We've got chip fabs whose nitrogen plants deliver decent gas but not clean enough gas, and they want it fixed once, for the whole building. So we need a bulk nitrogen purifier: a walk-in cabinet, piped in permanently between the plant and the fab's main. It has to deliver 4,500 Nm³/h at 10 bar gauge with oxygen, water, CO, CO2 and hydrogen each under 1 ppb, losing no more than 1 bar on the way. The flow may never stop, not for servicing the purifying stage and not on a power or air failure. In a failure unpurified gas is better than none. It may use up to 7% of the delivered flow for its own upkeep. Pressure parts should stand at least 12.5 bar.

The bay takes 3.0 x 6.0 m, 3.3 m high, and 9 tonnes, craned in as one piece. Technicians step in from both long sides, so give them 600 mm clear, and any post in there must take a 150 N sideways grab. Everything arrives from above: 101.6 x 2.1 tube for inlet and outlet, 50.8 x 1.6 for vent and relief, all butt welded; a 400 V three-phase feeder, 100 A at most; 6 bar air in 8 mm hose; hydrogen on a 1/4 inch face-seal fitting if you need it; and 315 mm exhaust duct. Condensate can leave low on one side in 12.7 mm tube. There's no cooling water, and the vent line takes gas up to 180 °C. If you use hydrogen, no mixture you blend may be able to burn in air.

We expect to sell about 20 a year. Build cost should land near €400,000, so don't duplicate expensive equipment or count on big tooling. How you make it and who supplies it is up to you.

## Design

## What the flow and the feeder demand

I size the feed for 5,000 Nm³/h: 4,500 delivered, plus the machine's own use, plus some margin. At 10 bar gauge and 20 °C that is 0.137 m³/s. In the site's 97.4 mm bore it runs at 0.137 / 0.00745 = 18 m/s, so one full-bore line can stay under 1 bar of loss only if the valves and the bed are open too.

The feeder gives 1.73 x 400 x 100 = 69 kW. That rules out heating the main flow and sets how fast a bed can be regenerated.

## Keeping gas flowing while a bed is cleaned

| Choice | Taken | Rejected, and why |
|---|---|---|
| Purifying | Adsorption at room temperature, two columns in turn | Hot getter: 1.56 kg/s x 1.04 x 330 K = 535 kW, so 87% would have to be recovered. One column: no purified gas during regeneration |
| Column | 1,200 mm diameter | 800 mm: the same media stand 1.9 m deep; with heads and elbows the column tops 3.3 m |
| Regeneration | One preheater and one cooler, shared | A set per column: the dearest heater is bought twice, and one is always idle |
| Vent cooling | Finned tubes in air | Water: none on site. Bare tubes: 1.2 m² for 8.6 kW |
| Frame | Lowered over the finished skid | Welded up first: it stands in the way of the orbital welding heads |

Gas flows down through 290 mm of nickel catalyst, which binds oxygen, CO and hydrogen, then 550 mm of molecular sieve for water and CO2. Bed area is 1.09 m², so the 0.92 m³ of media gives 0.92 / 0.137 = 6.7 s of contact. A sintered filter with seven elements catches dust after the columns.

At changeover the fresh column opens before the spent one shuts. A bypass joins inlet to outlet; air holds it shut and its spring opens it.

## A shell that is hot one day and at pressure the next

I design for 14 bar, with relief valves at 11.5 bar and a burst disc on each column. The 10 mm shell sees 1.4 x 1180 / 20 = 83 MPa. The dished heads govern, with 1.4 x 960 x 1.32 / 20 = 89 MPa at the knuckle. I allow 95 MPa in hot 316L. These sums assume 10 mm left after spinning and fully radiographed seams; at a weld factor of 0.85 the shell sees 97 MPa.

Each top head has a 299 mm hand hole for loading. Media leave through a nozzle 8 mm above the bed floor. Both covers seal on metal rings.

## Eleven valves that must not leak

Seven main valves have 80 mm ports and four regeneration valves 40 mm. All are Y-pattern, sealed by metal bellows. A 40 mm stroke gives a curtain of π x 80 x 40 = 10,050 mm², twice the main port.

At 14 bar the gas lifts a main plug with 1.4 x 10,840 = 15.2 kN. A 25 kN spring leaves 9.8 kN on a bead 1.5 mm wide, or about 18 MPa. Two 250 mm pistons at 5.5 bar give 54 kN to open it. The regeneration valves' long bare necks keep heat from their actuators.

## Heat and hydrogen in a closed room

Regeneration takes 264 Nm³/h of product. Heating it to 240 °C needs 0.092 x 1.04 x 220 = 21 kW; the preheater has 27 kW. Band heaters add 12 kW a column.

Hydrogen is limited by its controller to 200 l/min. A flow switch allows it only above 3,800 l/min of nitrogen, so the settings hold the blend to 200 / 4,000 = 5.0%; under 5.5% it can't burn in air at room temperature. The gas panel has its own partition, hood, fan and detector.

The cooler has four upright passes with about 12.7 m² of fins. Its two low bends drain through float traps.

## Stepping in, and craning it in

Side openings are 760 mm at 800 mm pitch. The open door takes 32 mm and the sealing strip 20 mm, which leaves 708 mm in the doorway. Behind it, pipes and columns leave less.

The base is a mitred 200 x 100 x 6 frame with eight cross beams and eight M30 lifting pads. At 9 tonnes, hung from the four outer pads with 60% of the load on the columns' side, that side's rail sees 14.5 kN·m / 165 cm³ = 88 MPa at a bolt hole if the load is spread evenly. The columns bear between those pads and raise it, so the lifting calculation must place each load.

## Making twenty a year

| Pieces | Material | Process |
|---|---|---|
| Base, posts, rails | S235 | Sawn sections, welded; shared hole patterns drilled after welding |
| Doors, panels, roof | DC01 | Laser or turret, press brake, coating |
| Column shells, heads | 316L | Rolled plate; spun discs |
| Process tube | 316L | Sawn or bent, electropolished, orbital welded |
| Valve bodies | 316L | Forged blanks, machined |
| Valve trim | 316L, polyimide seals, bronze bushes | Turned; hydroformed bellows |
| Cooler fins | 6063-T6 | Open extrusion, cut to length |
| Cable ladders, mounting plates | Galvanised DX51D | Laser, some folded |
| Pipe stands, column feet | 304 | Sawn; laser |

At this volume laser and brake need no dedicated dies. The fin section does need one, but it is open and simple, and 24 equal lengths go into each machine. The valve bodies need forging dies, the one larger tooling cost I accept; 140 large and 80 small bodies a year share it. The brief advises against big tooling, so no dies are ordered until they are priced against bodies machined from solid.

Actuators, elbows, tees, heaters, instruments, hinges, latches and switchgear are bought.

## Order of assembly

1. Weld, drill and paint base and frame.
2. Electropolish the column pieces, weld and gas-test them, load the media under nitrogen, lag the columns and bolt them down.
3. Set filter, preheater and cooler on the base, weld the pipework to them, fit the valve trim and helium-test it all while it is open all round.
4. Fit jackets and cable ladders.
5. Lower the frame over the skid and bolt it.
6. Fit the gas panel, weld in its lines and helium-test those joints. Fit switchgear and its wiring, then doors, rear panels and roof. Weld and helium-test the hydrogen inlet in the roof, and connect the cables of doors and roof.
7. Prove the interlocks and activate the beds.

## Check against the brief

- **4,500 Nm³/h, each impurity under 1 ppb:** to be tested.
- **Loss of 1 bar at most:** estimated at 0.8 bar; to be tested.
- **Flow never stops:** provided for by the overlapping changeover and the spring-opened bypass; to be tested with power and air cut. For servicing, the inlet and outlet valves isolate the stage while the bypass carries the flow.
- **Own use up to 7%:** met, 264 / 4,500 = 5.9%.
- **12.5 bar:** to be tested; calculated at 14 bar, with the openings to be calculated before release and a proof test still to do. A column that fails under gas bursts violently, so it is tested in a blast-proof cell with nobody inside.
- **3.0 x 6.0 x 3.3 m:** met, 2.68 x 5.32 x 3.00 m over pads, stop button and signal tower, doors shut.
- **9 tonnes:** met on an estimate of 7.5 tonnes; to be weighed.
- **Craned in one piece:** to be tested with a trial lift. A stiff machine can hang on two of its four pads, so rails, pads and welds must be calculated for that before release; the base may get heavier.
- **600 mm clear:** met in the doorways, 708 mm; missed behind them. Pipes run 400 mm, valve actuators 310 mm and the inlet's sample port 285 mm inside the left wall; the lagged columns stand 120 mm and their dump covers' caps 105 mm inside the right one, so much of the work is done by reaching in. The frame takes 35 mm of each, so 600 mm would need 0.35 m more on the left and 0.53 m on the right; the left alone makes 2.68 + 0.35 = 3.03 m, too wide for the bay. Question to the buyer, to be settled before release: will reaching in do, or can the bay take 2.68 + 0.35 + 0.53 = 3.56 m and the anchor brackets beside it?
- **150 N on a post:** to be tested. Pulled along the aisle at mid-height, a cable post held at both ends sees 77 N·m / 3.4 cm³ = 23 MPa. Across the aisle, the rear posts depend on their feet and on a long ladder that is tied to the frame only at its front. These posts and the pipe stands, with their feet, must be calculated before release; a rear tie isn't in the model yet.
- **Site connections:** met, from above with 101.6 x 2.1 and 50.8 x 1.6 tube ends, an 8 mm air union, a 1/4 inch face seal and 315 mm duct; condensate leaves low on the right in 12.7 mm tube.
- **100 A:** met, 53 kW draws 77 A.
- **No cooling water:** met, the cooler's fins stand in air.
- **Vent under 180 °C:** estimated at 150 °C; to be tested.
- **No burnable blend:** 5.0% at most by the settings; interlocks to be tested. Still to be worked out: the limit for the hot vent, and an orifice in case the hydrogen controller fails open.
- **€400,000:** not costed; parts and labour must be priced before release. The shared regeneration equipment, bought fittings and sheet work without dies serve it.

Trade-offs I accept: any stop sends unpurified gas to the fab. The vent is still hot enough to need metal pipe. Not accepted but open: the main bellows carry about 145 MPa at 14 bar by estimate, so pressure and stroke together must be calculated for fatigue, and their life needs testing. The cut edges of doors and panels need brushing before they are coated. The model has none of the changes still open above: it is still 2.68 m wide, and its base and column openings have no strengthening that the outstanding calculations may call for.

design.py (build123d, millimetres) builds the pieces and their assembly, and ends with product, the parts list, where each made piece names the folder of its shop programs. Its other words: bodies: what moves as one, the first standing still; joins: how the copies of a body hold; joints: a tree, each at 0 in the pose drawn; stops: copies that meet at the end of a range; loops: pins that close a linkage; springs: their two ends; order: each copy with the way it comes from, and how far; show: about six seconds of the product at work; yearly: how many are made in a year; spec: the ratings, loads, sizes and flows of such a product; drives: what moves each axis; tools: tool points with their payload; harnesses: wires and cables with their ends, holds and runs, cut to length. Part 1 of 7:

FILE: design.py
"""Bulk nitrogen purifier: two regenerable adsorber columns in a walk-in cabinet, 5000 Nm3/h at 10 bar."""
from collections import defaultdict
from contextlib import contextmanager, nullcontext
from functools import cache
from itertools import accumulate
from math import copysign, cos, hypot, radians, sin, sqrt, tan
from types import SimpleNamespace as Sizes

from build123d import *


# ---- Base
WIDTH, LENGTH, HEIGHT = 2600, 5300, 2700
BASE_H, BASE_W, BASE_WALL = 200, 100, 6
PAD_L, PAD_H, PAD_T, PAD_THREAD = 300, 125, 40, 30
PAD_Y = [915 + 1250 * k for k in range(4)]
BEAM, BEAM_WEB, BEAM_FLANGE, FLOOR_T = 150, 7, 10, 6
FLOOR_EDGE = BASE_W - 0.5  # the plates land on the rails' round corners

# ---- Upper frame
POST_X, POST_Y, POST_WALL = 50, 100, 4
WALL, SHEET = 3, 2  # frame tubes and folded jambs; doors and panels
EDGE_BREAK = 0.5  # brushed onto the cut edges of doors, rear panels, roof and hatch; drawn square
OPENING_H, HEADER_H, HEADER_D, RAIL_H, RAIL_D = 2000, 40, 40, 80, 50
MULLION, REVEAL, FRONT_JAMB, STOP_POST = 40, 30, 50, 125
DOOR_Z, HEADER_Z = BASE_H + OPENING_H / 2, BASE_H + OPENING_H
BAND_H = HEIGHT - RAIL_H - HEADER_Z - HEADER_H
BAND_Z, BAND_POST, BAND_POST_X = HEADER_Z + HEADER_H + BAND_H / 2, 50, 1245
END_SPAN, SIDE_SPAN = WIDTH - 2 * POST_X, LENGTH - 2 * POST_Y
ANGLE_W, ANGLE_H, STRIP_T, LAP = 50, 30, 5, 20  # the doors shut on angles and strips
ANGLE_LINE = 58  # depth of the sill bolts and stay pivots
SIDE_BOLTS, END_BOLTS = (-2000, -400, 400, 2000), (-800, 800)
BAY_W, BAY_D, BAY_POST = 1665, 300, 40  # electrical bay
TIE_Y = (BAY_D - RAIL_D / 2, 4200)

# ---- Doors
FRONT_W, WIDE_W, SIDE_W, SIDE_FIRST = 710, 815, 760, 300
POWER_X = POST_X + FRONT_JAMB + FRONT_W / 2
STOP_X = POWER_X + (FRONT_W + STOP_POST) / 2
CONTROL_X = POWER_X + FRONT_W + STOP_POST
GAS_X = CONTROL_X + (FRONT_W + WIDE_W) / 2 + MULLION
SIDE_PITCH = SIDE_W + MULLION
SIDE_Y = [SIDE_FIRST + SIDE_W / 2 + SIDE_PITCH * k for k in range(6)]
MULLION_Y = [y + SIDE_PITCH / 2 for y in SIDE_Y[:-1]]
SIDE_LAST = SIDE_Y[-1] + SIDE_W / 2
SIDE_HANDS = (1, 1, -1, 1, -1, -1)  # 1: hinged toward the front
REAR_X = [WIDTH / 2 + SIDE_PITCH * k for k in (-1, 0, 1)]
REAR_JAMB = REAR_X[0] - SIDE_W / 2 - POST_X
DOORS = [  # name, piece, wall, middle, opening, 1 if hinged on the left as seen from outside
    ("power door", "Power door", "front", POWER_X, FRONT_W, 1),
    ("control door", "Control door", "front", CONTROL_X, FRONT_W, -1),
    ("gas door", "Gas door", "front", GAS_X, WIDE_W, -1),
    *[(f"left door {k + 1}", "Side door", "left", y, SIDE_W, -SIDE_HANDS[k]) for k, y in enumerate(SIDE_Y)],
    *[(f"right door {k + 1}", "Side door", "right", y, SIDE_W, SIDE_HANDS[k]) for k, y in enumerate(SIDE_Y)],
]
DOOR_GAP, DOOR_D, DOOR_SWING = 3, 25, 105
HINGE_W, HINGE_H, HINGE_T, HINGE_OUT, KNUCKLE, HINGE_PIN = 42, 60, 6, 7, 13, 6
HINGE_SCREW, HINGE_PEG = 13.5, 20  # from the axis; above and below the screw
HINGE_BAR = (15, 1560, 4)  # tapped, behind the door's sheet
HINGE_Y, LATCH_Y = (-750, -250, 250, 750), (-350, 350)  # from the door's middle
LATCH_L, LATCH_H, LATCH_T, LATCH_IN, LATCH_SWING = 110, 54, 4, 80, 60
LATCH_CUP, LATCH_PIVOT = (100, 44, 18), (34, 0, -4)
LOUVRE, LOUVRE_GRID, LOUVRE_Z = (80, 16, 6), (105, 30, 6, 14), 445
STIFFENER, STIFFENER_L, STIFFENER_T, STIFFENER_AT = (50, 20, 20), 1400, 1.5, (220, 170)  # crown, depth, brim; clear of screen and louvres
STAY_PIVOT, STAY_L, STAY_T, STAY_SLOT, STAY_SLOT_AT = 120, 300, 6, 217, 315
STAY_PIN, STAY_SHOULDER, STAY_PIN_FLATS, STAY_PIN_RELIEF = 8, 6.5, 13, (4.6, 1)
STAY_W, STAY_RAIL = 20, (250, 30, 70)
STAY_Z = HEADER_Z - ANGLE_H
SWITCH_IN, SWITCH_L, SWITCH_H, SWITCH_SCREW = 120, 50, 25, 32  # interlocks of the front doors
SWITCH_X = {name: x + hand * (w / 2 - SWITCH_IN) for name, _, wall, x, w, hand in DOORS if wall == "front"}
SENSOR_D, SENSOR_PITCH, SENSOR_NOSE, SENSOR_RISE, SENSOR_HEAD = 12, 1, 4, 20, 30  # interlocks of the side doors, over their stays
SENSOR_Z = STAY_Z + STRIP_T
TIE_HOLE, TIE_LINE = 5.5, ANGLE_LINE + 11  # their cables are tied on the head angles' toes
SIDE_TIES, FRONT_TIES = [y + s * 300 for y in SIDE_Y for s in (-1, 1)][:-1], {"left": (180, 580, 880, 1180), "right": (1920, 2170, 2420)}

# ---- Operator's devices: width, height, height above the floor
NAME_PLATE, TAG_PLATE, RATING_PLATE = (260, 70, 1713), (150, 50, 1337), (150, 95, 1073)
SCREEN, RECORDER = (272, 215, 1490), (150, 120, 1240)
SCREEN_GLASS, RECORDER_GLASS, BEZEL_T = (211, 158), (104, 78), 5
GLASS_T, GLASS_SUNK, GLASS_ROOM = 2, 3, 1.2  # bedded in silicone
SCREEN_CUT, RECORDER_CUT, BUTTON_HOLE = (259, 201), (138, 108), 22.5
SELECTOR_X, SELECTOR_Z = (-75, 75), 1638
STOP_Z, STOP_RING, STOP_CUP, STOP_DEPTH, STOP_STROKE = 1400, 80, 60, 8, 5
SOUNDER_X, SOUNDER_Z = 1565, 2405
GRILLE, GRILLE_CUT, GRILLE_Y, GRILLE_RISE = 150, 124, 210, 900
DEVICE_TAG, GRILLE_TAG_RISE, RECORDER_TAG_Z = (60, 20, 1), 800, 1150
TOWER_AT, TOWER_D, TOWER_BODY, TOWER_LENS, TOWER_CIRCLE = (97, 90), 45, 186, 34, 54

# ---- Process tube: outside, wall, axis to end of an elbow and of a tee
LINE = Sizes(d=101.6, wall=2.1, elbow=203, tee=105)
BRANCH = Sizes(d=50.8, wall=1.6, elbow=121, tee=73)
STREAM = Sizes(d=25.4, wall=1.6, tee=54, bend=76)
DRAIN = Sizes(d=12.7, wall=1.2, bend=38)
TAP = Sizes(d=6.35, wall=0.9, bend=20)
LINE_TO_BRANCH, LINE_TO_STREAM, BRANCH_TO_STREAM, STREAM_TO_TAP = 98, 92, 67, 50  # reducing tees

# ---- Columns: heights from the shell's lower seam
COLUMN_X, MID_Y, COLUMN_PITCH = 1780, 2480, 1800
COLUMN_Y = (MID_Y - COLUMN_PITCH / 2, MID_Y + COLUMN_PITCH / 2)
LOW_Z, FEED_Z, BYPASS_Z, TOP_Z, PORT_Z = 400, 1250, 2400, 2510, HEIGHT + 150  # pipe levels
VESSEL = Sizes(d=1200, wall=10, crown=970, knuckle=195, skirt=35, shell=900, reach=402)
SHELL_Z = LOW_Z + LINE.elbow + VESSEL.reach
NOZZLE_D, NOZZLE_L, NOZZLE_HUB = 125, 80, 36
DIFFUSER_D, DIFFUSER_H, DIFFUSER_FLOOR, DIFFUSER_HOLE = 114.3, 70, 5, 36
NOZZLE_HOLE = NOZZLE_D + 0.2
SUPPORT_AT, SUPPORT_T, MESH_T, SIEVE_H, NICKEL_H, BALLS_H = 20, 10, 0.8, 550, 290, 50
SIEVE_AT = SUPPORT_AT + SUPPORT_T + MESH_T
BALLS_AT = SIEVE_AT + SIEVE_H + NICKEL_H + MESH_T
BED_D, SUPPORT_D = VESSEL.d - 2 * VESSEL.wall - 0.4, VESSEL.d - 2 * VESSEL.wall - 20  # the plate clears a shell that is 1% out of round
LEDGES, LEDGE_W, LEDGE_T = 6, 35, 10
PERFORATION, PERFORATION_PITCH, PERFORATION_RIM = 40, 80, 45
RIB_OFF, RIB_L, RIB_H, RIB_T = 200, 1000, 80, 12
FILL = Sizes(off=320, d=324, wall=12.5, foot=1080, top=1300, flange=390, flange_t=25, cover_t=25, circle=355, bolts=16)  # loading hand hole
DUMP_AT, DUMP_D, DUMP_IN, DUMP_OUT, DUMP_FLANGE_T, DUMP_COVER_T, DUMP_ROOM = 78, 89, 12, 48, 16, 14, 130
LUG_R, LUG_W, LUG_T, LUG_EYE, LUG_RISE = 380, 110, 15, 40, 70
HEATER_AT, HEATER_H, HEATER_T, HEATER_BOSS, HEATER_NECK, HEATER_HEAD = (200, 500, 800), 120, 12, 65, (20, 80), (80, 80, 55)
HEATER_CLAMP, HEATER_GAP, HEATER_SOCKET = 100, 44, 15
WELL_AT, WELL_D, WELL_IN, WELL_OUT = (350, 650), 25, 200, 40
WELL_BORE, WELL_TIP, WELL_THREAD, WELL_SOCKET = 7, 8, 12, 15
LAGGING, LAGGING_LAP, GORES, CLADDING_T, BEAD_ROOM, BANDS_AT = 100, 35, 2, 0.8, 12, (-20, 415, 715)
CLADDING_ARC, PROBE_HOLES = 89.9, [(HEATER_NECK[0] + 2, z) for z in WELL_AT + HEATER_AT]
LEG, LEG_LAP, LEG_OFF, COLUMN_LEGS = (100, 50, 6), 125, 440, (225, 135, 315, 45)
FOOT, FOOT_BOLT = (200, 150, 15), (75, 45)
BEAM_Y = [450, *(y + s * LEG_OFF for y in COLUMN_Y for s in (-1, 1)), 4640]

# ---- Y-pattern bellows valves: lengths along the stem count from the seat
# The gas passes round the lifted plug, so that a stroke of half the port opens it fully.
STEM_ANGLE, SEAL_T, BEAD_H, SEAL_LIP, PLUG_FROM, RING_T, STEM_SPIGOT = 45, 12, 1.5, 3, 6, 3, 3
RETAINER_AT, WEDGE_WASHER_T, GLAND_COLLAR, GLAND_PROUD, ROD_SEAL_L = 1.5, 2, 8, 5, 5
FORGE_STOCK, FORGE_END, FORGE_DRAFT, FORGE_BLEND = 3, 3.9, 3.2, 5
MAIN = Sizes(name="Main", tube=LINE, port=80, chamber=150, stroke=40, back=150, front=250, stub=40, wall=12, sunk=4, face=175,
             flange=200, flange_t=22, circle=176, bolts=6, bolt=12, bolt_l=40, spigot=10, neck=76, neck_bore=56, neck_top=265,
             nose=65, nose_pitch=2, nose_l=30, nut=(85, 12), gland=46, plug=128, plug_top=38, seal=122, bead=(116, 119), retainer=(108, 96),
             screw=10, screw_l=25, bellows=(52, 36), bellows_top=250, stem=25, collar=34, flats=(22, 18), bush=(32, 40),
             rod=16, rod_pitch=2, rod_hexagon=(24, 12), yoke=(130, 16, 15, 50), case=(280, 280), bolt_tap=21, rod_tap=28, screw_tap=15)
SMALL = Sizes(name="Regen", tube=BRANCH, port=40, chamber=78, stroke=20, back=90, front=155, stub=20, wall=8, sunk=2, face=100,
              flange=116, flange_t=14, circle=101, bolts=4, bolt=8, bolt_l=25, spigot=5, neck=46, neck_bore=36, neck_top=215,
              nose=40, nose_pitch=1.5, nose_l=21, nut=(58, 9), gland=28, plug=68, plug_top=32, seal=63, bead=(58, 60), retainer=(51, 43),
              screw=6, screw_l=20, bellows=(33, 22), bellows_top=200, stem=14, collar=20, flats=(12, 12), bush=(20, 30),
              rod=8, rod_pitch=1.25, rod_hexagon=(13, 8), yoke=(86, 10, 10, 30), case=(145, 160), bolt_tap=14, rod_tap=14, screw_tap=9)
PORTS_TURNED = {"feed valve A": -120, "feed valve B": 120, "vent valve A": -90, "vent valve B": 90, "regen valve A": -30, "regen valve B": 30,
                "bypass valve": 90}  # actuators, toward the cable ladder

# ---- Pipework and the units in it
HEADER_X, REAR_Y, RELIEF_Y, BURST_Z = 450, 4900, 3895, TOP_Z - LINE.elbow - LINE.tee
VALVE_L, SMALL_VALVE_L = MAIN.back + MAIN.front, SMALL.back + SMALL.front
REGEN_X = HEADER_X + LINE.elbow + VALVE_L + LINE.tee
VENT_X = COLUMN_X - LINE.elbow - LINE.tee
DESIGN_BAR, RELIEF_BAR = 14, 11.5  # the valves reach full lift at 12.7 bar; the discs burst between 13.3 and 14
RELIEF_UP, RELIEF_OUT, REDUCER_L, BYPASS_LINK = 160, 125, 130, 200
HEATER_RELIEF_UP, HEATER_RELIEF_OUT, HEATER_RELIEF_Z = 90, 80, 1950
HEATER_RELIEF_Y = COLUMN_Y[0] - STREAM.tee - HEATER_RELIEF_OUT
PLANT_BEAMS = {"Cooler beam": MID_Y, "Filter beam": REAR_Y}
METER_L, METER_HEAD, METER_RISE = 300, 110, 210
ORIFICE_L, ORIFICE_D, ORIFICE_T = 60, 20, 4
RELIEF_X = HEADER_X + RELIEF_OUT + BRANCH.elbow
BURST_L = RELIEF_X - STREAM.tee - HEADER_X - LINE_TO_STREAM
RELIEF_Z = FEED_Z + LINE_TO_BRANCH + RELIEF_UP
TAP_RING_L, TAP_RING_D, TAP_RING_BAND, TAP_SOCKET, TAP_ANGLE, TAP_BORE = 110, 130, 36, 60, 30, 4.6
SHELF_R, SHELF_T, SHELF_ARC = 115, 4, 84
TAP_Z = BYPASS_Z - LINE.tee - VALVE_L - TAP_RING_L
FACE_SEAL_D, FACE_SEAL_PITCH, FACE_SEAL_L, FACE_SEAL_HEX, PORT_STUB = 14.29, 1.411, 15.7, 8, 20
FACE_SEAL_NOSE, FACE_SEAL_FLATS, FACE_SEAL_RELIEF = 12.2, 19, 2
FACE_SEAL_TIP = FACE_SEAL_HEX + FACE_SEAL_L
FILTER = Sizes(d=324, wall=4, crown=264, knuckle=54, skirt=20, reach=162)
FILTER_Z = LOW_Z + LINE.elbow + FILTER.reach
FILTER_L, FILTER_WALL = TAP_Z - FILTER.reach - FILTER_Z, 4.6
ELEMENT_D, ELEMENT_L, ELEMENT_NECK, ELEMENT_R, TUBE_SHEET_T = 70, 720, 50, 100, 12
PREHEATER = Sizes(d=168.3, wall=3.4, cone=100, rim=14, shell=1200, flange=280, flange_t=25, circle=241.3, bolts=8, bolt=20, lagged=330, bands=(400, 950))
PREHEATER_Z = LOW_Z + BRANCH.tee + PREHEATER.cone
THROAT = Sizes(d=76, stub=20, collar=36)  # the cone's weld end, and above it the collar that takes the outlet well
OUTLET_WELL = Sizes(tip=11.8, d=20, inside=55)
OUTLET_PORT = Pos(0, 0, THROAT.stub + THROAT.collar / 2 - PREHEATER.cone) * Rot(0, 0, 135) * Rot(0, 90, 0)
PREHEATER_IN_Z = PREHEATER_Z + PREHEATER.shell - 80
STAND, STAND_LEG, STAND_LEG_TOP, STAND_FOOT, STAND_BOLT = 50, (50, 25, 4), 880, (140, 80, 10), 50
STAND_Z = BASE_H + STAND_FOOT[2]
STAND_Y, STREAM_STAND_X, STRAP_T, STRAP_EAR, REST_L = (2250, 3650, 4500), (1200, 1900), 3, 20, 110
FILTER_LEGS, PREHEATER_LEGS = (0, 120, 240), (0, 180)
COOLER_X, COOLER_R, FIN_D, FIN_Z, FIN_L, COOLER_PLATE_T = 2180, BRANCH.elbow * sqrt(2), 200, 580, 570, 6
FINS, FIN_T, FIN_HUB, FIN_SLIT, FIN_TIERS = 12, 2.5, 4, 2, 3  # short tiers, whose bow the paste fills
FIN_CLAMP_W, FIN_CLAMP_T, FIN_CLAMP_IN = 16, 0.7, 125
DRAIN_AT = {"Long drain": (COOLER_X - COOLER_R / 2, MID_Y + COOLER_R / 2), "Short drain": (COOLER_X + COOLER_R / 2, MID_Y - COOLER_R / 2)}
DRAIN_STUB, TRAP_D, TRAP_L, DRAIN_HOLE = 50, 70, 125, 16
TRAP_Z = LOW_Z - DRAIN_STUB - TRAP_L
COOLER_ARM, COOLER_TOP = 80, FIN_Z + FIN_TIERS * FIN_L + 50  # the tiers stand on the lower plate, free to slide up the 2.2 that they outgrow the tube
GUARD_R, GUARD_T, GUARD_BEND, GUARD_Z, GUARD_SLOT, GUARD_GRID = 285, 2, 5, 330, (250, 10), (28, 300, 7, 7)
GUARD_H = HEIGHT - RAIL_H - GUARD_Z
LINE_LAGGING, LACED = 25, 0.97  # lacing draws the felt onto its tube
STREAM_X, STREAM_Y, STREAM_JOINT_Y, RETURN_X, RETURN_Z, STREAM_RISE = 2300, 560, 400, 950, 2120, 496
HEADER_STAND_TOP, STREAM_STAND_TOP, BYPASS_STAND_TOP, BYPASS_STAND_X = FEED_Z + 100, RETURN_Z + 60, BYPASS_Z + 100, (690, 1540)

# ---- Mounting plates and gas panel
PLATE_W, PLATE_H, PLATE_T, PLATE_Z, PLATE_POST, PLATE_ROWS = 660, 1600, 3, 1250, 310, (-760, 0, 760)
PLATE_Y = BAY_D - BAY_POST - PLATE_T
STREAM_OUT, TAP_OUT, HYDROGEN_X, HYDROGEN_TOP, ENTRY_Y = 40, 12.7, 2130, 1990, 170
SHUTOFF_L, STREAM_MFC_L, IN_LINE_L, SMALL_PART_L, HYDROGEN_MFC_L, FLOW_SWITCH_H = 120, 300, 100, 70, 170, 60
FLOW_SWITCH_Z = LOW_Z + STREAM_RISE + SHUTOFF_L + STREAM_MFC_L
MIX_Z = FLOW_SWITCH_Z + IN_LINE_L + STREAM.tee
HYDROGEN_FLOW, HYDROGEN_PERCENT = 200, 5  # l/min at the controller's full scale; a blend under 5.5 percent can't burn in air
PROVEN_FLOW = HYDROGEN_FLOW * (100 - HYDROGEN_PERCENT) // HYDROGEN_PERCENT  # l/min of nitrogen
HYDROGEN_END = HYDROGEN_TOP - 3 * SMALL_PART_L - HYDROGEN_MFC_L
GAS_PARTS = {  # x, z, way of the flow (1: up), axis above its carrier, distance between the two screws
    "Stream valve": (STREAM_X, LOW_Z + STREAM_RISE + SHUTOFF_L / 2, 1, STREAM_OUT, 40),
    "Stream controller": (STREAM_X, FLOW_SWITCH_Z - STREAM_MFC_L / 2, 1, STREAM_OUT, 140),
    "Hand valve": (HYDROGEN_X, HYDROGEN_TOP - SMALL_PART_L / 2, -1, TAP_OUT, 18),
    "Hydrogen valve": (HYDROGEN_X, HYDROGEN_TOP - 1.5 * SMALL_PART_L, -1, TAP_OUT, 18),
    "Hydrogen controller": (HYDROGEN_X, HYDROGEN_END + SMALL_PART_L + HYDROGEN_MFC_L / 2, -1, TAP_OUT, 69),
    "Air regulator": (1900, 1850, -1, 30, 40),
    "Pilot manifold": (1920, 1390, 1, 20, 260),
}
CARRIERS = {  # the carrier under each unit, and how far its two front screws lie along and across the flow
    "Stream valve": ("Shutoff carrier", 20, 55), "Stream controller": ("Stream carrier", 70, 55), "Hand valve": ("Valve carrier", 15, 34),
    "Hydrogen valve": ("Valve carrier", 15, 34), "Hydrogen controller": ("Hydrogen carrier", 35, 34), "Air regulator": ("Regulator carrier", 20, 40),
    "Pilot manifold": ("Manifold carrier", 130, 55)}
CARRIER_T, CARRIER_RIM, HEAD_HOLE = 3, 10, 13
MANIFOLD_L, MANIFOLD_W, PILOT_PITCH, PILOT_PORT = 290, 90, 19, (33, 24)
BULKHEAD_BELOW = 40
GLANDS = {"Power gland": (357.5, 50), "Signal gland": (1355, 16), "Air bulkhead": (1980, 16)}  # in the roof: x, thread
RAIL_L, RAIL_RISE, RAIL_SCREW, RAIL_X = 480, 7.5, 200, 40
RAILS = {  # height of each rail, and its units with their places from its middle
    "Power": {1875: [("Earth terminal", -225), ("Main breaker", -137.5), ("Power terminals", 92)],
              1550: [("Distribution block", -137.5), *[("Control breaker", x) for x in (0, 50, 100)], ("Power supply", 200)],
              1260: [("Preheater breaker", -150), ("Column breaker", 0), ("Column breaker", 150)],
              980: [("Contactor", x) for x in (-150, 0, 150)],
              740: [("Heater relay", x) for x in (-150, 0, 150)]},
    "Control": {1850: [("Signal terminals", 0)],
                1550: [("Controller", -150), *[("Signal module", -50 + 50 * k) for k in range(6)]],
                1250: [("Fuse module", -150), ("Safety relay", -25), *[("Limit controller", x) for x in (25, 75, 125)], ("Network switch", 200)],
                650: [("Stop relay", -125), ("Alarm relays", 0), ("Insulation monitor", 100)]}}
UNITS = {  # width, height, depth, height of the nose, terminals above and below
    "Earth terminal": (30, 70, 66, 20, 1, 1), "Main breaker": (100, 140, 100, 90, 4, 4), "Power terminals": (290, 70, 66, 20, 0, 0),
    "Distribution block": (100, 90, 82, 45, 4, 4), "Control breaker": (36, 85, 75, 45, 2, 2), "Power supply": (60, 125, 130, 90, 3, 4),
    "Preheater breaker": (54, 85, 75, 45, 3, 3), "Column breaker": (54, 85, 75, 45, 3, 3), "Contactor": (60, 115, 125, 60, 5, 5),
    "Heater relay": (126, 150, 160, 90, 7, 7), "Signal terminals": (475, 60, 62, 16, 133, 133), "Controller": (130, 100, 82, 64, 30, 30),
    "Signal module": (48, 100, 82, 64, 13, 13), "Fuse module": (175, 80, 75, 40, 49, 49), "Safety relay": (54, 100, 120, 60, 15, 15),
    "Limit controller": (45, 90, 100, 55, 4, 4), "Network switch": (76, 90, 85, 80, 1, 1), "Alarm relays": (74, 80, 75, 30, 12, 12), "Stop relay": (90, 100, 120, 60, 24, 24),
    "Insulation monitor": (36, 90, 75, 45, 6, 2)}
WIRE_ENTRY = 35  # of all terminals, above the plate
DUCT_W, DUCT_D, DUCT_WALL, DUCT_PITCH, DUCT_SLOT = 60, 80, 2, 25, 16
PHASES = ["L1", "L2", "L3"]
POWER_WAYS = {"PREHEATER": (16, [*[f"PREHEATER {net}" for net in PHASES], "PE"]),  # the power terminals' fields: pitch, and the net of each way
              **{tag: (8, [*[f"{tag} {net}" for net in PHASES], *["N"] * 3, *["PE"] * 3]) for tag in "AB"},
              "FANS": (8, ["PE", *["FANS L2"] * 2, *["FANS N"] * 2, "PE"])}
POWER_FIELDS = {name: 108 - 3 * DUCT_PITCH * k for k, name in enumerate(POWER_WAYS)}
COVER_WALL, COVER_LIP, COVER_BARB = 1.5, 7, (0.6, 2)
TRUNK_X, TRUNK_Z, TRUNK_L, TRUNK_SCREW = -250, 1275, 1520, 600
TRUNK_SLOT = (12, 5.5)  # for the lower M5
DUCT_Z = {"Power": (1700, 1400, 1125, 575), "Control": (2000, 1700, 1400, 1100, 800)}
THERMOCOUPLE_Z = DUCT_Z["Control"][0] - 100  # where their cables enter the trunk
BOARD, BOARD_Z, BOARD_HOLES, STANDOFF_L = (160, 100, 1.6), 950, (150, 90), 12
PIN_PITCH, PLUG_ROW = 3.81, 38
BOARD_PLUGS = {ref: (k * PIN_PITCH, side * PLUG_ROW) for ref, k, side in (("J1", -15.5, 1), ("J2", 0, 1), ("J3", -3, -1), ("J4", 8.5, -1))}
EARTH_Z, EARTH_L, EARTH_T, EARTH_SCREW, EARTH_LUGS, LUG = 480, 300, 8, 135, (-100, -50, -25, 25, 50, 100), 1
LOCK_WASHER_D, LOCK_WASHER_T = 11, 0.7  # DIN 6797 for M6
CONTROL_LUGS = [(x, EARTH_Z - PLATE_Z) for x in (-260, 10, 140)]  # earth screws in the control plate
DOOR_STUD = (60, 720)  # from the hinged edge, and above the floor
DETECTOR_X, DETECTOR_SCREW, MONITOR = 2000, 60, (120, 90, 55)
DRAUGHT_AT, DRAUGHT_D, DRAUGHT_H, DRAUGHT_LEAD = (ENTRY_Y, 2540), 85, 50, (58, 0, 14)  # on the side partition
PILOTS = ["inlet valve", "outlet valve", *[f"{kind} valve {tag}" for tag in "AB" for kind in ("feed", "product", "regen", "vent")], "bypass valve", "stream valve", "hydrogen valve"]
DRIVERS = [*[f"Y{k + 1}" for k in range(len(PILOTS))], "GREEN", "AMBER", "RED"]  # outputs of the interface board

# ---- Cable ladder on four posts, along the aisle
LADDER_X, LADDER_Z, LADDER_W, LADDER_D, LADDER_SCREW = 830, 2290, 200, 50, 34
RUNG_W, RUNG_PITCH, RUNGS, TIE_SLOT, TIE_PITCH = 40, 220, 10, (20, 7), 16
RUNG_Y = [590 + RUNG_PITCH * k for k in range(2 * RUNGS)]
LADDER_Y = [(RUNG_Y[k] + RUNG_Y[k + RUNGS - 1]) / 2 for k in (0, RUNGS)]
LADDER_POSTS = {"rear": (4530, -1), "B": (3052, 1), "A": (1908, -1), "front": (760, -1)}  # y of the face, and the way it looks
LADDER_POST_H, LADDER_BOLTS = LADDER_Z - 15 - BASE_H, ((-60, 30), (60, 30))
LADDER_L, LADDER_IN = RUNG_PITCH * (RUNGS - 1) + RUNG_W, LADDER_W + 0.4
LADDER_GAP = RUNG_PITCH - RUNG_W  # between the two ladders, and from the front one to its anchor on the frame
LINK_Y = [RUNG_Y[k] - RUNG_PITCH / 2 for k in (0, RUNGS)]
LINK_L, LINK_H, LINK_SCREWS, ANCHOR_SLOT = 310, 30, (-140, -110, 110, 140), 10
LANES = {"power": -48, "thermocouple": 0, "signal": 32, "air": 64}  # from the ladder's middle
ARM, ARM_X, SHORT_ARM_X, ARM_Z, ARM_SCREW = 40, (520, 1720), (730, 1200), 1940, 84
VENT_ARM_Z, METER_ARM_Z = ARM_Z + RUNG_PITCH, ARM_Z - 2 * RUNG_PITCH
WING_H, WING_Z, WING_TIE, WING_SCREWS = 1080, ARM_Z - 3 * RUNG_PITCH, 125, (-330, 0, 330)  # tie plates beside the columns' terminals
PROBE_ARM_Z, PROBE_ARM_TIES, PROBE_ARM_SCREWS = PREHEATER_Z + OUTLET_PORT.position.Z, (170, 280), (-30, 30)  # for the outlet thermocouple's cables
APRON_W, APRON_H, APRON_Y = 160, 220, RUNG_Y[RUNGS] - 30  # folded down from the rear ladder, for the preheater's cables
APRON_TIE_Z = LADDER_Z - APRON_H + RUNG_W / 2
WALL_GLANDS = {"power": (690, 63), "thermocouple": (830, 32), "signal": (905, 40)}  # in the partition: x, thread
WALL_GLAND_Z, SIDE_GLAND = 2320, (PLATE_Y - WIRE_ENTRY, DUCT_Z["Control"][0], 32)  # to the gas panel: y, z, thread
MOUNT, MOUNT_H = 28, 6
TIE_BAR_H, TIE_BAR_D, TIE_BAR_Z = 50, 20, 2120  # over the control plate
TIE_BAR_Y = BAY_D - BAY_POST - TIE_BAR_D

# ---- Roof
ROOF_INSET, ROOF_SCREW, END_SCREWS = 4, 300, (-800, 0, 800)
BOW_H, BOW_W, BOW_SCREWS = 50, 50, (-420, 420)  # a tube under each seam
ROOF = ("Front", "Plain", "Vent", "Plain", "Relief", "Rear")
ROOF_PITCH = (LENGTH - 2 * ROOF_INSET) / len(ROOF)
ROOF_Y = [ROOF_INSET + ROOF_PITCH * (k + 0.5) for k in range(len(ROOF))]
BOW_Y = [y + ROOF_PITCH / 2 for y in ROOF_Y[:-1]]
ROOF_Z = HEIGHT + SHEET
FAN_D, FAN_H, FAN_PLATE, FAN_SCREWS, FAN_BOX = 315, 110, 430, 380, 70
FAN_AT = {"Vent": (1800, ROOF_Y[2]), "Front": (2100, 650)}  # by the cooler, and over the gas panel's hood
DUCT_FLANGE, DUCT_CIRCLE = 385, 356  # DIN 24154, for the site's exhaust
HOOD_X, HOOD_L, HOOD_Z, HOOD_SLIT = (1760, 2360), 540, 2380, 16  # the slit under the roof sweeps the room's ceiling
HOSE_GAP = (45, 1690)  # in the gas partition: from the side partition, and above the floor
HATCH, HATCH_HOLE, HATCH_SCREWS = 340, 300, 270  # the immersion heater lifts out through it
STACKS = [(HEADER_X, REAR_Y, LINE), (COLUMN_X, REAR_Y, LINE), (RELIEF_X, RELIEF_Y, BRANCH), (COOLER_X, MID_Y - COOLER_R, BRANCH)]
REAR_SCREW_X, REAR_SCREW_Y = SIDE_W / 2 + 10, (-900, 0, 900)
INLET_SLOT, INLET_GRID, INLET_Z = (80, 8), (105, 24, 6, 28), 600  # air inlets of the process room, in the rear panels

COARSE = {3: 0.5, 4: 0.7, 5: 0.8, 6: 1, 8: 1.25, 10: 1.5, 12: 1.75, 16: 2, 20: 2.5, 24: 3, 30: 3.5}  # ISO 261 pitches
X, Y, Z = Vector(1, 0, 0), Vector(0, 1, 0), Vector(0, 0, 1)
CUT = Mode.SUBTRACT
ALONG_X, ALONG_Y, STEM = Rot(0, 90, 0), Rot(-90, 0, 0), Rot(0, 90 - STEM_ANGLE, 0)


# ================================================================ Features
def at(origin, z=Z, x=None):
    return Location(Plane(origin, x_dir=x, z_dir=z))


def on_wall(wall, along, z, out=0):
    """A place on a wall as seen from outside: x to the right, y up, z outward. along is the product's x or y."""
    origin, normal = {"front": ((along, 0, z), -Y), "rear": ((along, LENGTH, z), Y), "left": ((0, along, z), -X), "right": ((WIDTH, along, z), X)}[wall]
    return at(Vector(origin) + normal * out, normal, Z.cross(normal))


def point(place, x=0, y=0, z=0):
    return (place * Pos(x, y, z)).position


def heading(place, way=Z):
    return point(place, *way) - place.position


def pair(x, y=0):
    return [(-x, -y), (x, y)]


def grid(xs, ys):
    return [(x, y) for x in xs for y in ys]


def corners(w, h):
    return grid((-w / 2, w / 2), (-h / 2, h / 2))


def circle(d, count):
    return [(d / 2 * cos(radians(360 * (k + 0.5) / count)), d / 2 * sin(radians(360 * (k + 0.5) / count))) for k in range(count)]


def block(x0, x1, y0, y1, z0, z1, mode=Mode.ADD):
    with Locations(((x0 + x1) / 2, (y0 + y1) / 2, (z0 + z1) / 2)):
        Box(abs(x1 - x0), abs(y1 - y0), abs(z1 - z0), mode=mode)


def slab(w, h, z0, z1, r=0, mode=Mode.ADD):
    with BuildSketch(Plane.XY.offset(z0)) as face:
        RectangleRounded(w, h, r) if r else Rectangle(w, h)
    extrude(face.sketch, z1 - z0, mode=mode)


def rod(d, z0, z1, *spots, mode=Mode.ADD):
    with Locations(*spots or [(0, 0)]), Locations((0, 0, (z0 + z1) / 2)):
        Cylinder(d / 2, abs(z1 - z0), mode=mode)


def bore(d, z0, z1, *spots):
    rod(d, z0, z1, *spots, mode=CUT)


def core_hole(d, depth):
    """Diameter and depth of the drilled hole for a blind coarse thread."""
    return round(d - COARSE[d], 1), depth + 2 * COARSE[d]


def tapped(d, depth, *mouths):
    core, drilled = core_hole(d, depth)
    bore(d, -depth, 0, *mouths)
    bore(core, -drilled, 0, *mouths)


def drill(holes, z0, z1):
    """holes: (diameter, places) for each size."""
    for d, spots in holes:
        if spots:
            bore(d, z0, z1, *spots)


def hexagon(flats, z0, z1, plane=Plane.XY, mode=Mode.ADD):
    with BuildSketch(plane.offset(z0)) as face:
        RegularPolygon(flats / 2, 6, major_radius=False)
    extrude(face.sketch, z1 - z0, mode=mode)


def outline(points, plane=Plane.XY):
    with BuildSketch(plane) as face:
        Polygon(*points, align=None)
    return face.sketch


def turn(*points, mode=Mode.ADD):
    """Revolves a profile of (diameter, z) about z."""
    revolve(outline([(d / 2, z) for d, z in points], Plane.XZ), Axis.Z, mode=mode)


def folded(points, t, plane, r=None):
    """The section of a folded sheet from its middle line; the inner radius is one thickness unless r is given."""
    with BuildSketch(plane) as face:
        with BuildLine():
            FilletPolyline(*points, radius=(r or t) + t / 2)
        trace(line_width=t)
    return face.sketch


# ================================================================ Stock shapes
def ring(outside, inside, length, holes=()):
    with BuildPart() as p:
        with BuildSketch():
            Circle(outside / 2)
            Circle(inside / 2, mode=CUT)
        extrude(amount=length)
        for d, z in holes:  # radial, toward -x
            bore(d, -outside, 0, Pos(0, 0, z) * ALONG_X)
    return p.part


def inner(size):
    return size.d - 2 * size.wall


def tube(size, length):
    return ring(size.d, inner(size), length)


def bent_tube(size, route):
    """A tube along its corner points, from the origin."""
    points = [Vector(p) - Vector(route[0]) for p in route]
    with BuildPart() as p:
        with BuildLine() as path:
            FilletPolyline(*points, radius=size.bend)
        with BuildSketch(Plane((0, 0, 0), z_dir=points[1])):
            Circle(size.d / 2)
            Circle(inner(size) / 2, mode=CUT)
        sweep(path=path.wire())
    return p.part


def plate(w, h, t, holes=(), r=0):
    with BuildPart() as p:
        slab(w, h, 0, t, r)
        drill(holes, 0, t)
    return p.part


def disc(d, t, holes=()):
    with BuildPart() as p:
        rod(d, 0, t)
        drill(holes, 0, t)
    return p.part


def hollow(w, depth, wall, plane):
    """A hollow section whose outer face lies on z = 0."""
    with BuildSketch(plane) as face, Locations((0, -depth / 2)):
        RectangleRounded(w, depth, 1.5 * wall)
        RectangleRounded(w - 2 * wall, depth - 2 * wall, 0.5 * wall, mode=CUT)
    return face.sketch


def upright(w, depth, length, holes=(), wall=WALL):
    """A frame tube along y, with holes in its outer wall."""
    with BuildPart() as p:
        extrude(hollow(w, depth, wall, Plane.XZ), length / 2, both=True)
        drill(holes, -wall - 2, 0)
    return p.part


def rail(h, depth, length, top=(), face=(), wall=WALL, mitred=False):
    """A frame tube along x. top: holes in its upper wall, at (x, depth); face: holes in its outer wall."""
    with BuildPart() as p:
        extrude(hollow(h, depth, wall, Plane.YZ), length / 2, both=True)
        if mitred:
            plan = outline([(-length / 2, 0), (depth - length / 2, -depth), (length / 2 - depth, -depth), (length / 2, 0)], Plane.XZ)
            extrude(plan, h, both=True, mode=Mode.INTERSECT)
        drill([(d, [ALONG_Y * Pos(*s) for s in spots]) for d, spots in top], h / 2 - wall, h / 2)
        drill(face, -wall, 0)
    return p.part


def channel(size, length):
    """A leg along z, its toes on x = 0 and its back toward +x."""
    w, depth, wall = size
    with BuildPart() as p:
        block(0, depth, -w / 2, w / 2, 0, length)
        block(0, depth - wall, wall - w / 2, w / 2 - wall, 0, length, CUT)
    return p.part


def pan(w, h, depth, sides="LRTB", t=SHEET, flange_l=None):
    """A sheet with its outer face on z = 0 and flanges folded inward at the left, right, top and bottom."""
    x0, x1, y0, y1 = (s * (size / 2 - 2 * t * (side in sides)) for s, size, side in ((-1, w, "L"), (1, w, "R"), (-1, h, "B"), (1, h, "T")))
    with BuildPart() as p:
        block(x0, x1, y0, y1, -t, 0)
        for side in sides:
            s = 1 if side in "RT" else -1
            half, plane, length = (w / 2, Plane.XZ.offset(-(y0 + y1) / 2), y1 - y0) if side in "LR" else (h / 2, Plane.YZ, flange_l or x1 - x0)
            fold = [(s * (half - 3 * t), -t / 2), (s * (half - t / 2), -t / 2), (s * (half - t / 2), -depth)]
            extrude(folded(fold, t, plane), length / 2, both=True)
    return p.part


# ================================================================ Base
def leg_places(x, y, d, size, angles, z):
    """Channel legs whose toes lie on a shell of diameter d."""
    reach = sqrt((d / 2) ** 2 - (size[0] / 2 - size[2]) ** 2)
    return [Pos(x, y, z) * Rot(0, 0, a) * Pos(reach, 0) for a in angles]


def feet_under(legs):
    return [leg * Pos(STAND_LEG[1] / 2, 0, -STAND_FOOT[2]) * Rot(0, 0, 90) for leg in legs]


FILTER_LEG_AT = leg_places(COLUMN_X, REAR_Y, FILTER.d, STAND_LEG, FILTER_LEGS, STAND_Z)
PREHEATER_LEG_AT = leg_places(REGEN_X, MID_Y, PREHEATER.d, STAND_LEG, PREHEATER_LEGS, STAND_Z)
STAND_FEET = {
    "header": [Pos(HEADER_X + (LINE.d + STAND) / 2, y, BASE_H) * Rot(0, 0, 90) for y in STAND_Y],
    "stream": [Pos(x, STREAM_Y + (STREAM.d + STAND) / 2, BASE_H) for x in STREAM_STAND_X],
    "filter": feet_under(FILTER_LEG_AT),
    "preheater": feet_under(PREHEATER_LEG_AT),
    "bypass": [Pos(x, REAR_Y + (LINE.d + STAND) / 2, BASE_H) * Rot(0, 0, 90) for x in BYPASS_STAND_X],
}
COOLER_FOOT = Pos(COOLER_X, MID_Y, BASE_H)
STAND_BOLTS = [point(foot, *s) for feet in STAND_FEET.values() for foot in feet for s in pair(STAND_BOLT)]
COLUMN_FEET = [[Pos(COLUMN_X + dx, y + dy, BASE_H) for dx, dy in corners(2 * LEG_OFF, 2 * LEG_OFF)] for y in COLUMN_Y]
LADDER_POST_AT = [at((LADDER_X, y, BASE_H + LADDER_POST_H / 2), Y * looks, X * -looks) for y, looks in LADDER_POSTS.values()]
FLOOR_SEAMS = [FLOOR_EDGE, *BEAM_Y[1:-1], LENGTH - FLOOR_EDGE]


def side_rail(wall, *holes):
    """The outer wall is drilled behind each pad, for the tip of a hoist ring's bolt."""
    pads = (PAD_THREAD + 2, grid(from_middle(wall, PAD_Y), [0]))
    with BuildPart() as p:
        add(rail(BASE_H, BASE_W, LENGTH, [(10, grid(SIDE_BOLTS, [ANGLE_LINE]))], [pads], wall=BASE_WALL, mitred=True))
        drill(holes, -BASE_W, 0)
    return p.part


def make_base_side_rail():
    return side_rail("left")


def make_base_drain_rail():
    return side_rail("right", (DRAIN_HOLE, grid(from_middle("right", [y for _, y in DRAIN_AT.values()]), [0])))


def make_base_end_rail():
    return rail(BASE_H, BASE_W, WIDTH, [(10, grid(END_BOLTS, [ANGLE_LINE]))], wall=BASE_WALL, mitred=True)


def make_lifting_pad():
    with BuildPart() as p:
        slab(PAD_L, PAD_H, 0, PAD_T)
        bore(PAD_THREAD, 0, PAD_T)  # M30, for a swivel hoist ring and then the anchor bracket
    return p.part


def make_cross_beam():
    with BuildPart() as p:
        with BuildSketch(Plane.YZ):
            Rectangle(BEAM, BEAM)
            with Locations(*pair((BEAM + BEAM_WEB) / 2)):
                Rectangle(BEAM, BEAM - 2 * BEAM_FLANGE, mode=CUT)
        extrude(amount=WIDTH / 2 - BASE_W, both=True)
    return p.part


def make_column_beam():
    with BuildPart() as p:
        add(make_cross_beam())
        bore(16, BEAM / 2 - BEAM_FLANGE, BEAM / 2, *[(COLUMN_X - WIDTH / 2 + s * LEG_OFF + x, y) for s in (-1, 1) for x, y in pair(*FOOT_BOLT)])
    return p.part


def on_beam(spots, *beams):
    return [s for s in spots if any(abs(s.Y - y) < BEAM / 2 for y in beams)]


def plant_beam(y):
    bolts = {8: STAND_BOLTS, 16: [point(COOLER_FOOT, *s) for s in pair(*FOOT_BOLT)]}
    with BuildPart() as p:
        add(make_cross_beam())
        drill([(d, [(b.X - WIDTH / 2, b.Y - y) for b in on_beam(spots, y)]) for d, spots in bolts.items()], BEAM / 2 - BEAM_FLANGE, BEAM / 2)
    return p.part


def make_cooler_beam():
    return plant_beam(PLANT_BEAMS["Cooler beam"])


def make_filter_beam():
    return plant_beam(PLANT_BEAMS["Filter beam"])


def floor_plate(k):
    y0, y1 = FLOOR_SEAMS[k:k + 2]
    into_beams = on_beam(STAND_BOLTS, *PLANT_BEAMS.values())
    bolts = {18: [point(foot, *s) for feet in (*COLUMN_FEET, [COOLER_FOOT]) for foot in feet for s in pair(*FOOT_BOLT)],
             DRAIN_HOLE: [Vector(*s) for s in DRAIN_AT.values()], 10: into_beams, 8: [b for b in STAND_BOLTS if b not in into_beams]}
    bolts[8] += [point(post * ALONG_Y, *s) for post in LADDER_POST_AT for s in LADDER_BOLTS]
    holes = [(d, [(b.X - WIDTH / 2, b.Y - (y0 + y1) / 2) for b in spots if y0 < b.Y < y1]) for d, spots in bolts.items()]
    return plate(WIDTH - 2 * FLOOR_EDGE, y1 - y0, FLOOR_T, holes)


def make_front_floor():
    return floor_plate(0)


def make_first_column_floor():
    return floor_plate(1)


def make_middle_floor():
    return floor_plate(2)


def make_second_column_floor():
    return floor_plate(3)


def make_rear_floor():
    return floor_plate(4)


# ================================================================ Upper frame
def hinge_holes(w, *sides, screw=5):
    """One M5 screw and two locating pegs for each hinge leaf, at the left (-1) or right (1) edge of a face w wide."""
    xs = [s * (w / 2 + DOOR_GAP / 2 - HINGE_SCREW) for s in sides]
    return [(screw, grid(xs, HINGE_Y)), (4.5, grid(xs, [y + s * HINGE_PEG for y in HINGE_Y for s in (-1, 1)]))]


def folded_jamb(w, holes, windows=()):
    with BuildPart() as p:
        add(pan(w, OPENING_H, REVEAL, "LR", WALL))
        drill(holes, -WALL, 0)
        for spot in windows:
            with Locations(spot):
                Box(GRILLE_CUT, GRILLE_CUT, 2 * WALL, mode=CUT)
    return p.part


def angle(length, *rows):
    """rows: a diameter and its places along the bolt line."""
    with BuildPart() as p:
        section = [(0, -REVEAL), (0, -REVEAL - ANGLE_W), (STRIP_T, -REVEAL - ANGLE_W), (STRIP_T, -REVEAL - STRIP_T), (ANGLE_H, -REVEAL - STRIP_T), (ANGLE_H, -REVEAL)]
        extrude(outline(section, Plane.YZ), length / 2, both=True)
        drill([(d, [ALONG_Y * Pos(x, ANGLE_LINE) for x in xs]) for d, xs in rows], 0, STRIP_T)
    return p.part


def from_middle(wall, spots):
    """Places along a wall as seen from outside, from its middle."""
    middle, way = {"front": (WIDTH / 2, 1), "left": (LENGTH / 2, -1), "right": (LENGTH / 2, 1)}[wall]
    return [way * (along - middle) for along in spots]


def stay_pivots(wall):
    """Where the door stays hang on a wall's head angle."""
    return [from_middle(wall, [along])[0] + hand * (STAY_PIVOT - w / 2) for _, _, where, along, w, hand in DOORS if where == wall]


def make_corner_post():
    return upright(POST_X, POST_Y, HEIGHT - BASE_H, wall=POST_WALL)


def make_side_header():
    return rail(HEADER_H, HEADER_D, SIDE_SPAN)


def make_end_header():
    return rail(HEADER_H, HEADER_D, END_SPAN)


def make_side_top_rail():
    return rail(RAIL_H, RAIL_D, SIDE_SPAN, [(6, [(y - LENGTH / 2 + s * ROOF_SCREW, RAIL_D / 2) for y in ROOF_Y for s in (-1, 1)])])


def make_end_top_rail():
    return rail(RAIL_H, RAIL_D, END_SPAN, [(6, grid(END_SCREWS, [RAIL_D / 2]))])


def make_bay_tie():
    return rail(RAIL_H, RAIL_D, END_SPAN, face=[(5, [(WIDTH / 2 - DETECTOR_X + x, 0) for x, _ in pair(DETECTOR_SCREW)])])


def make_rear_tie():
    return rail(RAIL_H, RAIL_D, END_SPAN)


def make_roof_bow():
    return rail(BOW_H, BOW_W, END_SPAN, [(6, grid(BOW_SCREWS, (BOW_W / 4, 3 * BOW_W / 4)))])


def make_front_jamb():
    return upright(FRONT_JAMB, REVEAL, OPENING_H, hinge_holes(FRONT_JAMB, 1))


def make_stop_post():
    return folded_jamb(STOP_POST, [(STOP_CUP + 0.5, [(0, STOP_Z - DOOR_Z)])])


def make_plain_mullion():
    return upright(MULLION, REVEAL, OPENING_H)


def make_hinge_mullion():
    return upright(MULLION, REVEAL, OPENING_H, hinge_holes(MULLION, 1))


def make_middle_mullion():
    return upright(MULLION, REVEAL, OPENING_H, hinge_holes(MULLION, -1, 1))


def make_fan_jamb():
    w = SIDE_FIRST - POST_Y
    return folded_jamb(w, hinge_holes(w, -1), grid([POST_Y + w / 2 - GRILLE_Y], (-GRILLE_RISE, GRILLE_RISE)))


def make_plain_jamb():
    w = SIDE_FIRST - POST_Y
    return folded_jamb(w, hinge_holes(w, -1))


def make_end_jamb():
    w = LENGTH - POST_Y - SIDE_LAST
    return folded_jamb(w, hinge_holes(w, 1))


def make_rear_jamb():
    return upright(REAR_JAMB, REVEAL, OPENING_H, [(6, grid([(REAR_JAMB + SIDE_W) / 2 - REAR_SCREW_X], REAR_SCREW_Y))])


def make_rear_mullion():
    return upright(MULLION, REVEAL, OPENING_H, [(6, grid([s * (SIDE_PITCH / 2 - REAR_SCREW_X) for s in (-1, 1)], REAR_SCREW_Y))])


def make_mullion_strip():
    return plate(MULLION + 2 * LAP, OPENING_H - 2 * ANGLE_H, STRIP_T)


def make_jamb_strip():
    return plate(2 * LAP, OPENING_H - 2 * ANGLE_H, STRIP_T)


def make_side_sill():
    return angle(SIDE_SPAN, (12, SIDE_BOLTS))


def make_end_sill():
    return angle(END_SPAN, (12, END_BOLTS))


def side_head_angle(wall):
    return angle(SIDE_SPAN, (6, stay_pivots(wall)), (SENSOR_D, from_middle(wall, SIDE_Y)), (TIE_HOLE, from_middle(wall, SIDE_TIES)))


def make_left_head_angle():
    return side_head_angle("left")


def make_right_head_angle():
    return side_head_angle("right")


def make_front_head_angle():
    switches, ties = [x + s * SWITCH_SCREW for x in SWITCH_X.values() for s in (-1, 1)], FRONT_TIES["left"] + FRONT_TIES["right"]
    return angle(END_SPAN, (6, stay_pivots("front")), (5, from_middle("front", switches)), (TIE_HOLE, from_middle("front", ties)))


BAND_POSTS = {"front": [BAND_POST_X], "rear": [WIDTH / 2], "left": MULLION_Y[1::2], "right": MULLION_Y[1::2]}


def band_fields(wall):
    """From and to of each opening in a wall's top band."""
    first, last = (POST_X, WIDTH - POST_X) if wall in ("front", "rear") else (POST_Y, LENGTH - POST_Y)
    edges = [first, *(post + s * BAND_POST / 2 for post in BAND_POSTS[wall] for s in (-1, 1)), last]
    return list(zip(edges[::2], edges[1::2]))


def band_panel(wall, k):
    start, end = band_fields(wall)[k]
    return pan(end - start - 1, BAND_H, DOOR_D)


def make_band_post():
    return upright(BAND_POST, REVEAL, BAND_H)


def make_front_band_panel():
    return band_panel("front", 0)


def make_sounder_band_panel():
    with BuildPart() as p:
        add(band_panel("front", 1))
        bore(BUTTON_HOLE, -SHEET, 0, (SOUNDER_X - sum(band_fields("front")[1]) / 2, SOUNDER_Z - BAND_Z))
    return p.part


def make_rear_band_panel():
    return band_panel("rear", 0)


def make_near_band_panel():
    return band_panel("left", 0)


def make_middle_band_panel():
    return band_panel("left", 1)


def make_far_band_panel():
    return band_panel("left", 2)


BAY_H = HEIGHT - RAIL_H - BASE_H
PARTITION_SEAM = POWER_X + PLATE_POST

def partition(w, *entries):
    """A sheet from a wall to w inward, notched for that wall's angles, header and top rail. entries: depth, height and thread of each gland."""
    with BuildPart() as p:
        block(REVEAL + STRIP_T, w, 0, HEIGHT - BASE_H - 1, 0, SHEET)
        with Locations((0, BAND_Z - BASE_H)):  # a tongue reaches the band panel's sheet; all edges are caulked
            block(SHEET + 1, w, SHEET + 1 - BAND_H / 2, BAND_H / 2 - SHEET - 1, 0, SHEET)
        block(0, REVEAL + ANGLE_W + 1, 0, STRIP_T + 1, 0, SHEET, CUT)
        block(0, REVEAL + ANGLE_W + 1, OPENING_H - ANGLE_H - 1, OPENING_H - ANGLE_H + STRIP_T + 1, 0, SHEET, CUT)
        block(0, HEADER_D + 1, OPENING_H - 1, OPENING_H + HEADER_H + 1, 0, SHEET, CUT)
        block(0, RAIL_D + 1, BAY_H - 1, HEIGHT, 0, SHEET, CUT)
        drill([(d + 0.5, [(depth, z - BASE_H)]) for depth, z, d in entries], 0, SHEET)
    return p.part


def make_bay_post():
    return upright(BAY_POST, BAY_POST, BAY_H, [(6, [(0, PLATE_Z + y - BASE_H - BAY_H / 2) for y in PLATE_ROWS])])


def make_left_partition():
    x, d = WALL_GLANDS["power"]
    return partition(PARTITION_SEAM - 1, (x, WALL_GLAND_Z, d), (ANGLE_LINE, SENSOR_Z + SENSOR_RISE, GLANDS["Signal gland"][1]))


def make_right_partition():
    h = HEIGHT - BASE_H - 1
    glands = [(d + 0.5, [(x - (PARTITION_SEAM + BAY_W) / 2, WALL_GLAND_Z - BASE_H - h / 2)]) for x, d in WALL_GLANDS.values() if x > PARTITION_SEAM]
    return plate(BAY_W - PARTITION_SEAM, h, SHEET, glands)


def make_side_partition():
    with BuildPart() as p:
        add(partition(BAY_D, SIDE_GLAND, (*DRAUGHT_AT, 22)))
        block(BAY_D - RAIL_D - 1, BAY_D, BAY_H - 1, HEIGHT, 0, SHEET, CUT)
    return p.part


def make_gas_partition():
    """Shuts the gas panel in; x counts from the right wall. Room air enters at its foot and leaves at its top, into the hood."""
    w = WIDTH - BAY_W
    with BuildPart() as p:
        add(partition(w, (WIDTH - STREAM_X, RETURN_Z, 30), (WIDTH - STREAM_X, LOW_Z, 30), (w - HOSE_GAP[0], HOSE_GAP[1], 70)))
        block(0, REVEAL + ANGLE_W + 1, SENSOR_Z - BASE_H, SENSOR_Z - BASE_H + 45, 0, SHEET, CUT)  # the door sensors' cable
        block(WIDTH - HOOD_X[1], WIDTH - HOOD_X[0], HOOD_Z - BASE_H, HEIGHT, 0, SHEET, CUT)
        with BuildSketch(), Locations((w / 2, 90)), GridLocations(190, 1, 4, 1):
            RectangleRounded(170, 140, 10)
        extrude(amount=SHEET, mode=CUT)
    return p.part


def make_gas_hood():
    """A tray under the front fan, open to the gas panel; the hydrogen detector hangs in its mouth."""
    return pan(HOOD_X[1] - HOOD_X[0] + 2 * SHEET, HOOD_L, HEIGHT - HOOD_Z + SHEET - HOOD_SLIT, "LRB")


# ================================================================ Rear and roof panels
def make_rear_panel():
    with BuildPart() as p:
        add(pan(SIDE_PITCH - 2, OPENING_H - 2 * DOOR_GAP, DOOR_D, "TB", flange_l=SIDE_W - 2 * DOOR_GAP))
        bore(6.6, -SHEET, 0, *grid((-REAR_SCREW_X, REAR_SCREW_X), REAR_SCREW_Y))
        with BuildSketch(), Locations((0, INLET_Z - DOOR_Z)), GridLocations(*INLET_GRID):
            SlotOverall(*INLET_SLOT)
        extrude(amount=-SHEET, mode=CUT)
    return p.part


def roof_screws(k):
    spots = grid((RAIL_D / 2, WIDTH - RAIL_D / 2), (ROOF_Y[k] - ROOF_SCREW, ROOF_Y[k] + ROOF_SCREW))
    ends = {0: [RAIL_D / 2], len(ROOF_Y) - 1: [LENGTH - RAIL_D / 2]}.get(k, [])
    seams = [y + s * BOW_W / 4 for y in BOW_Y for s in (-1, 1) if abs(y + s * BOW_W / 4 - ROOF_Y[k]) < ROOF_PITCH / 2]
    return spots + grid([WIDTH / 2 + x for x in END_SCREWS], ends) + grid([WIDTH / 2 + x for x in BOW_SCREWS], seams)
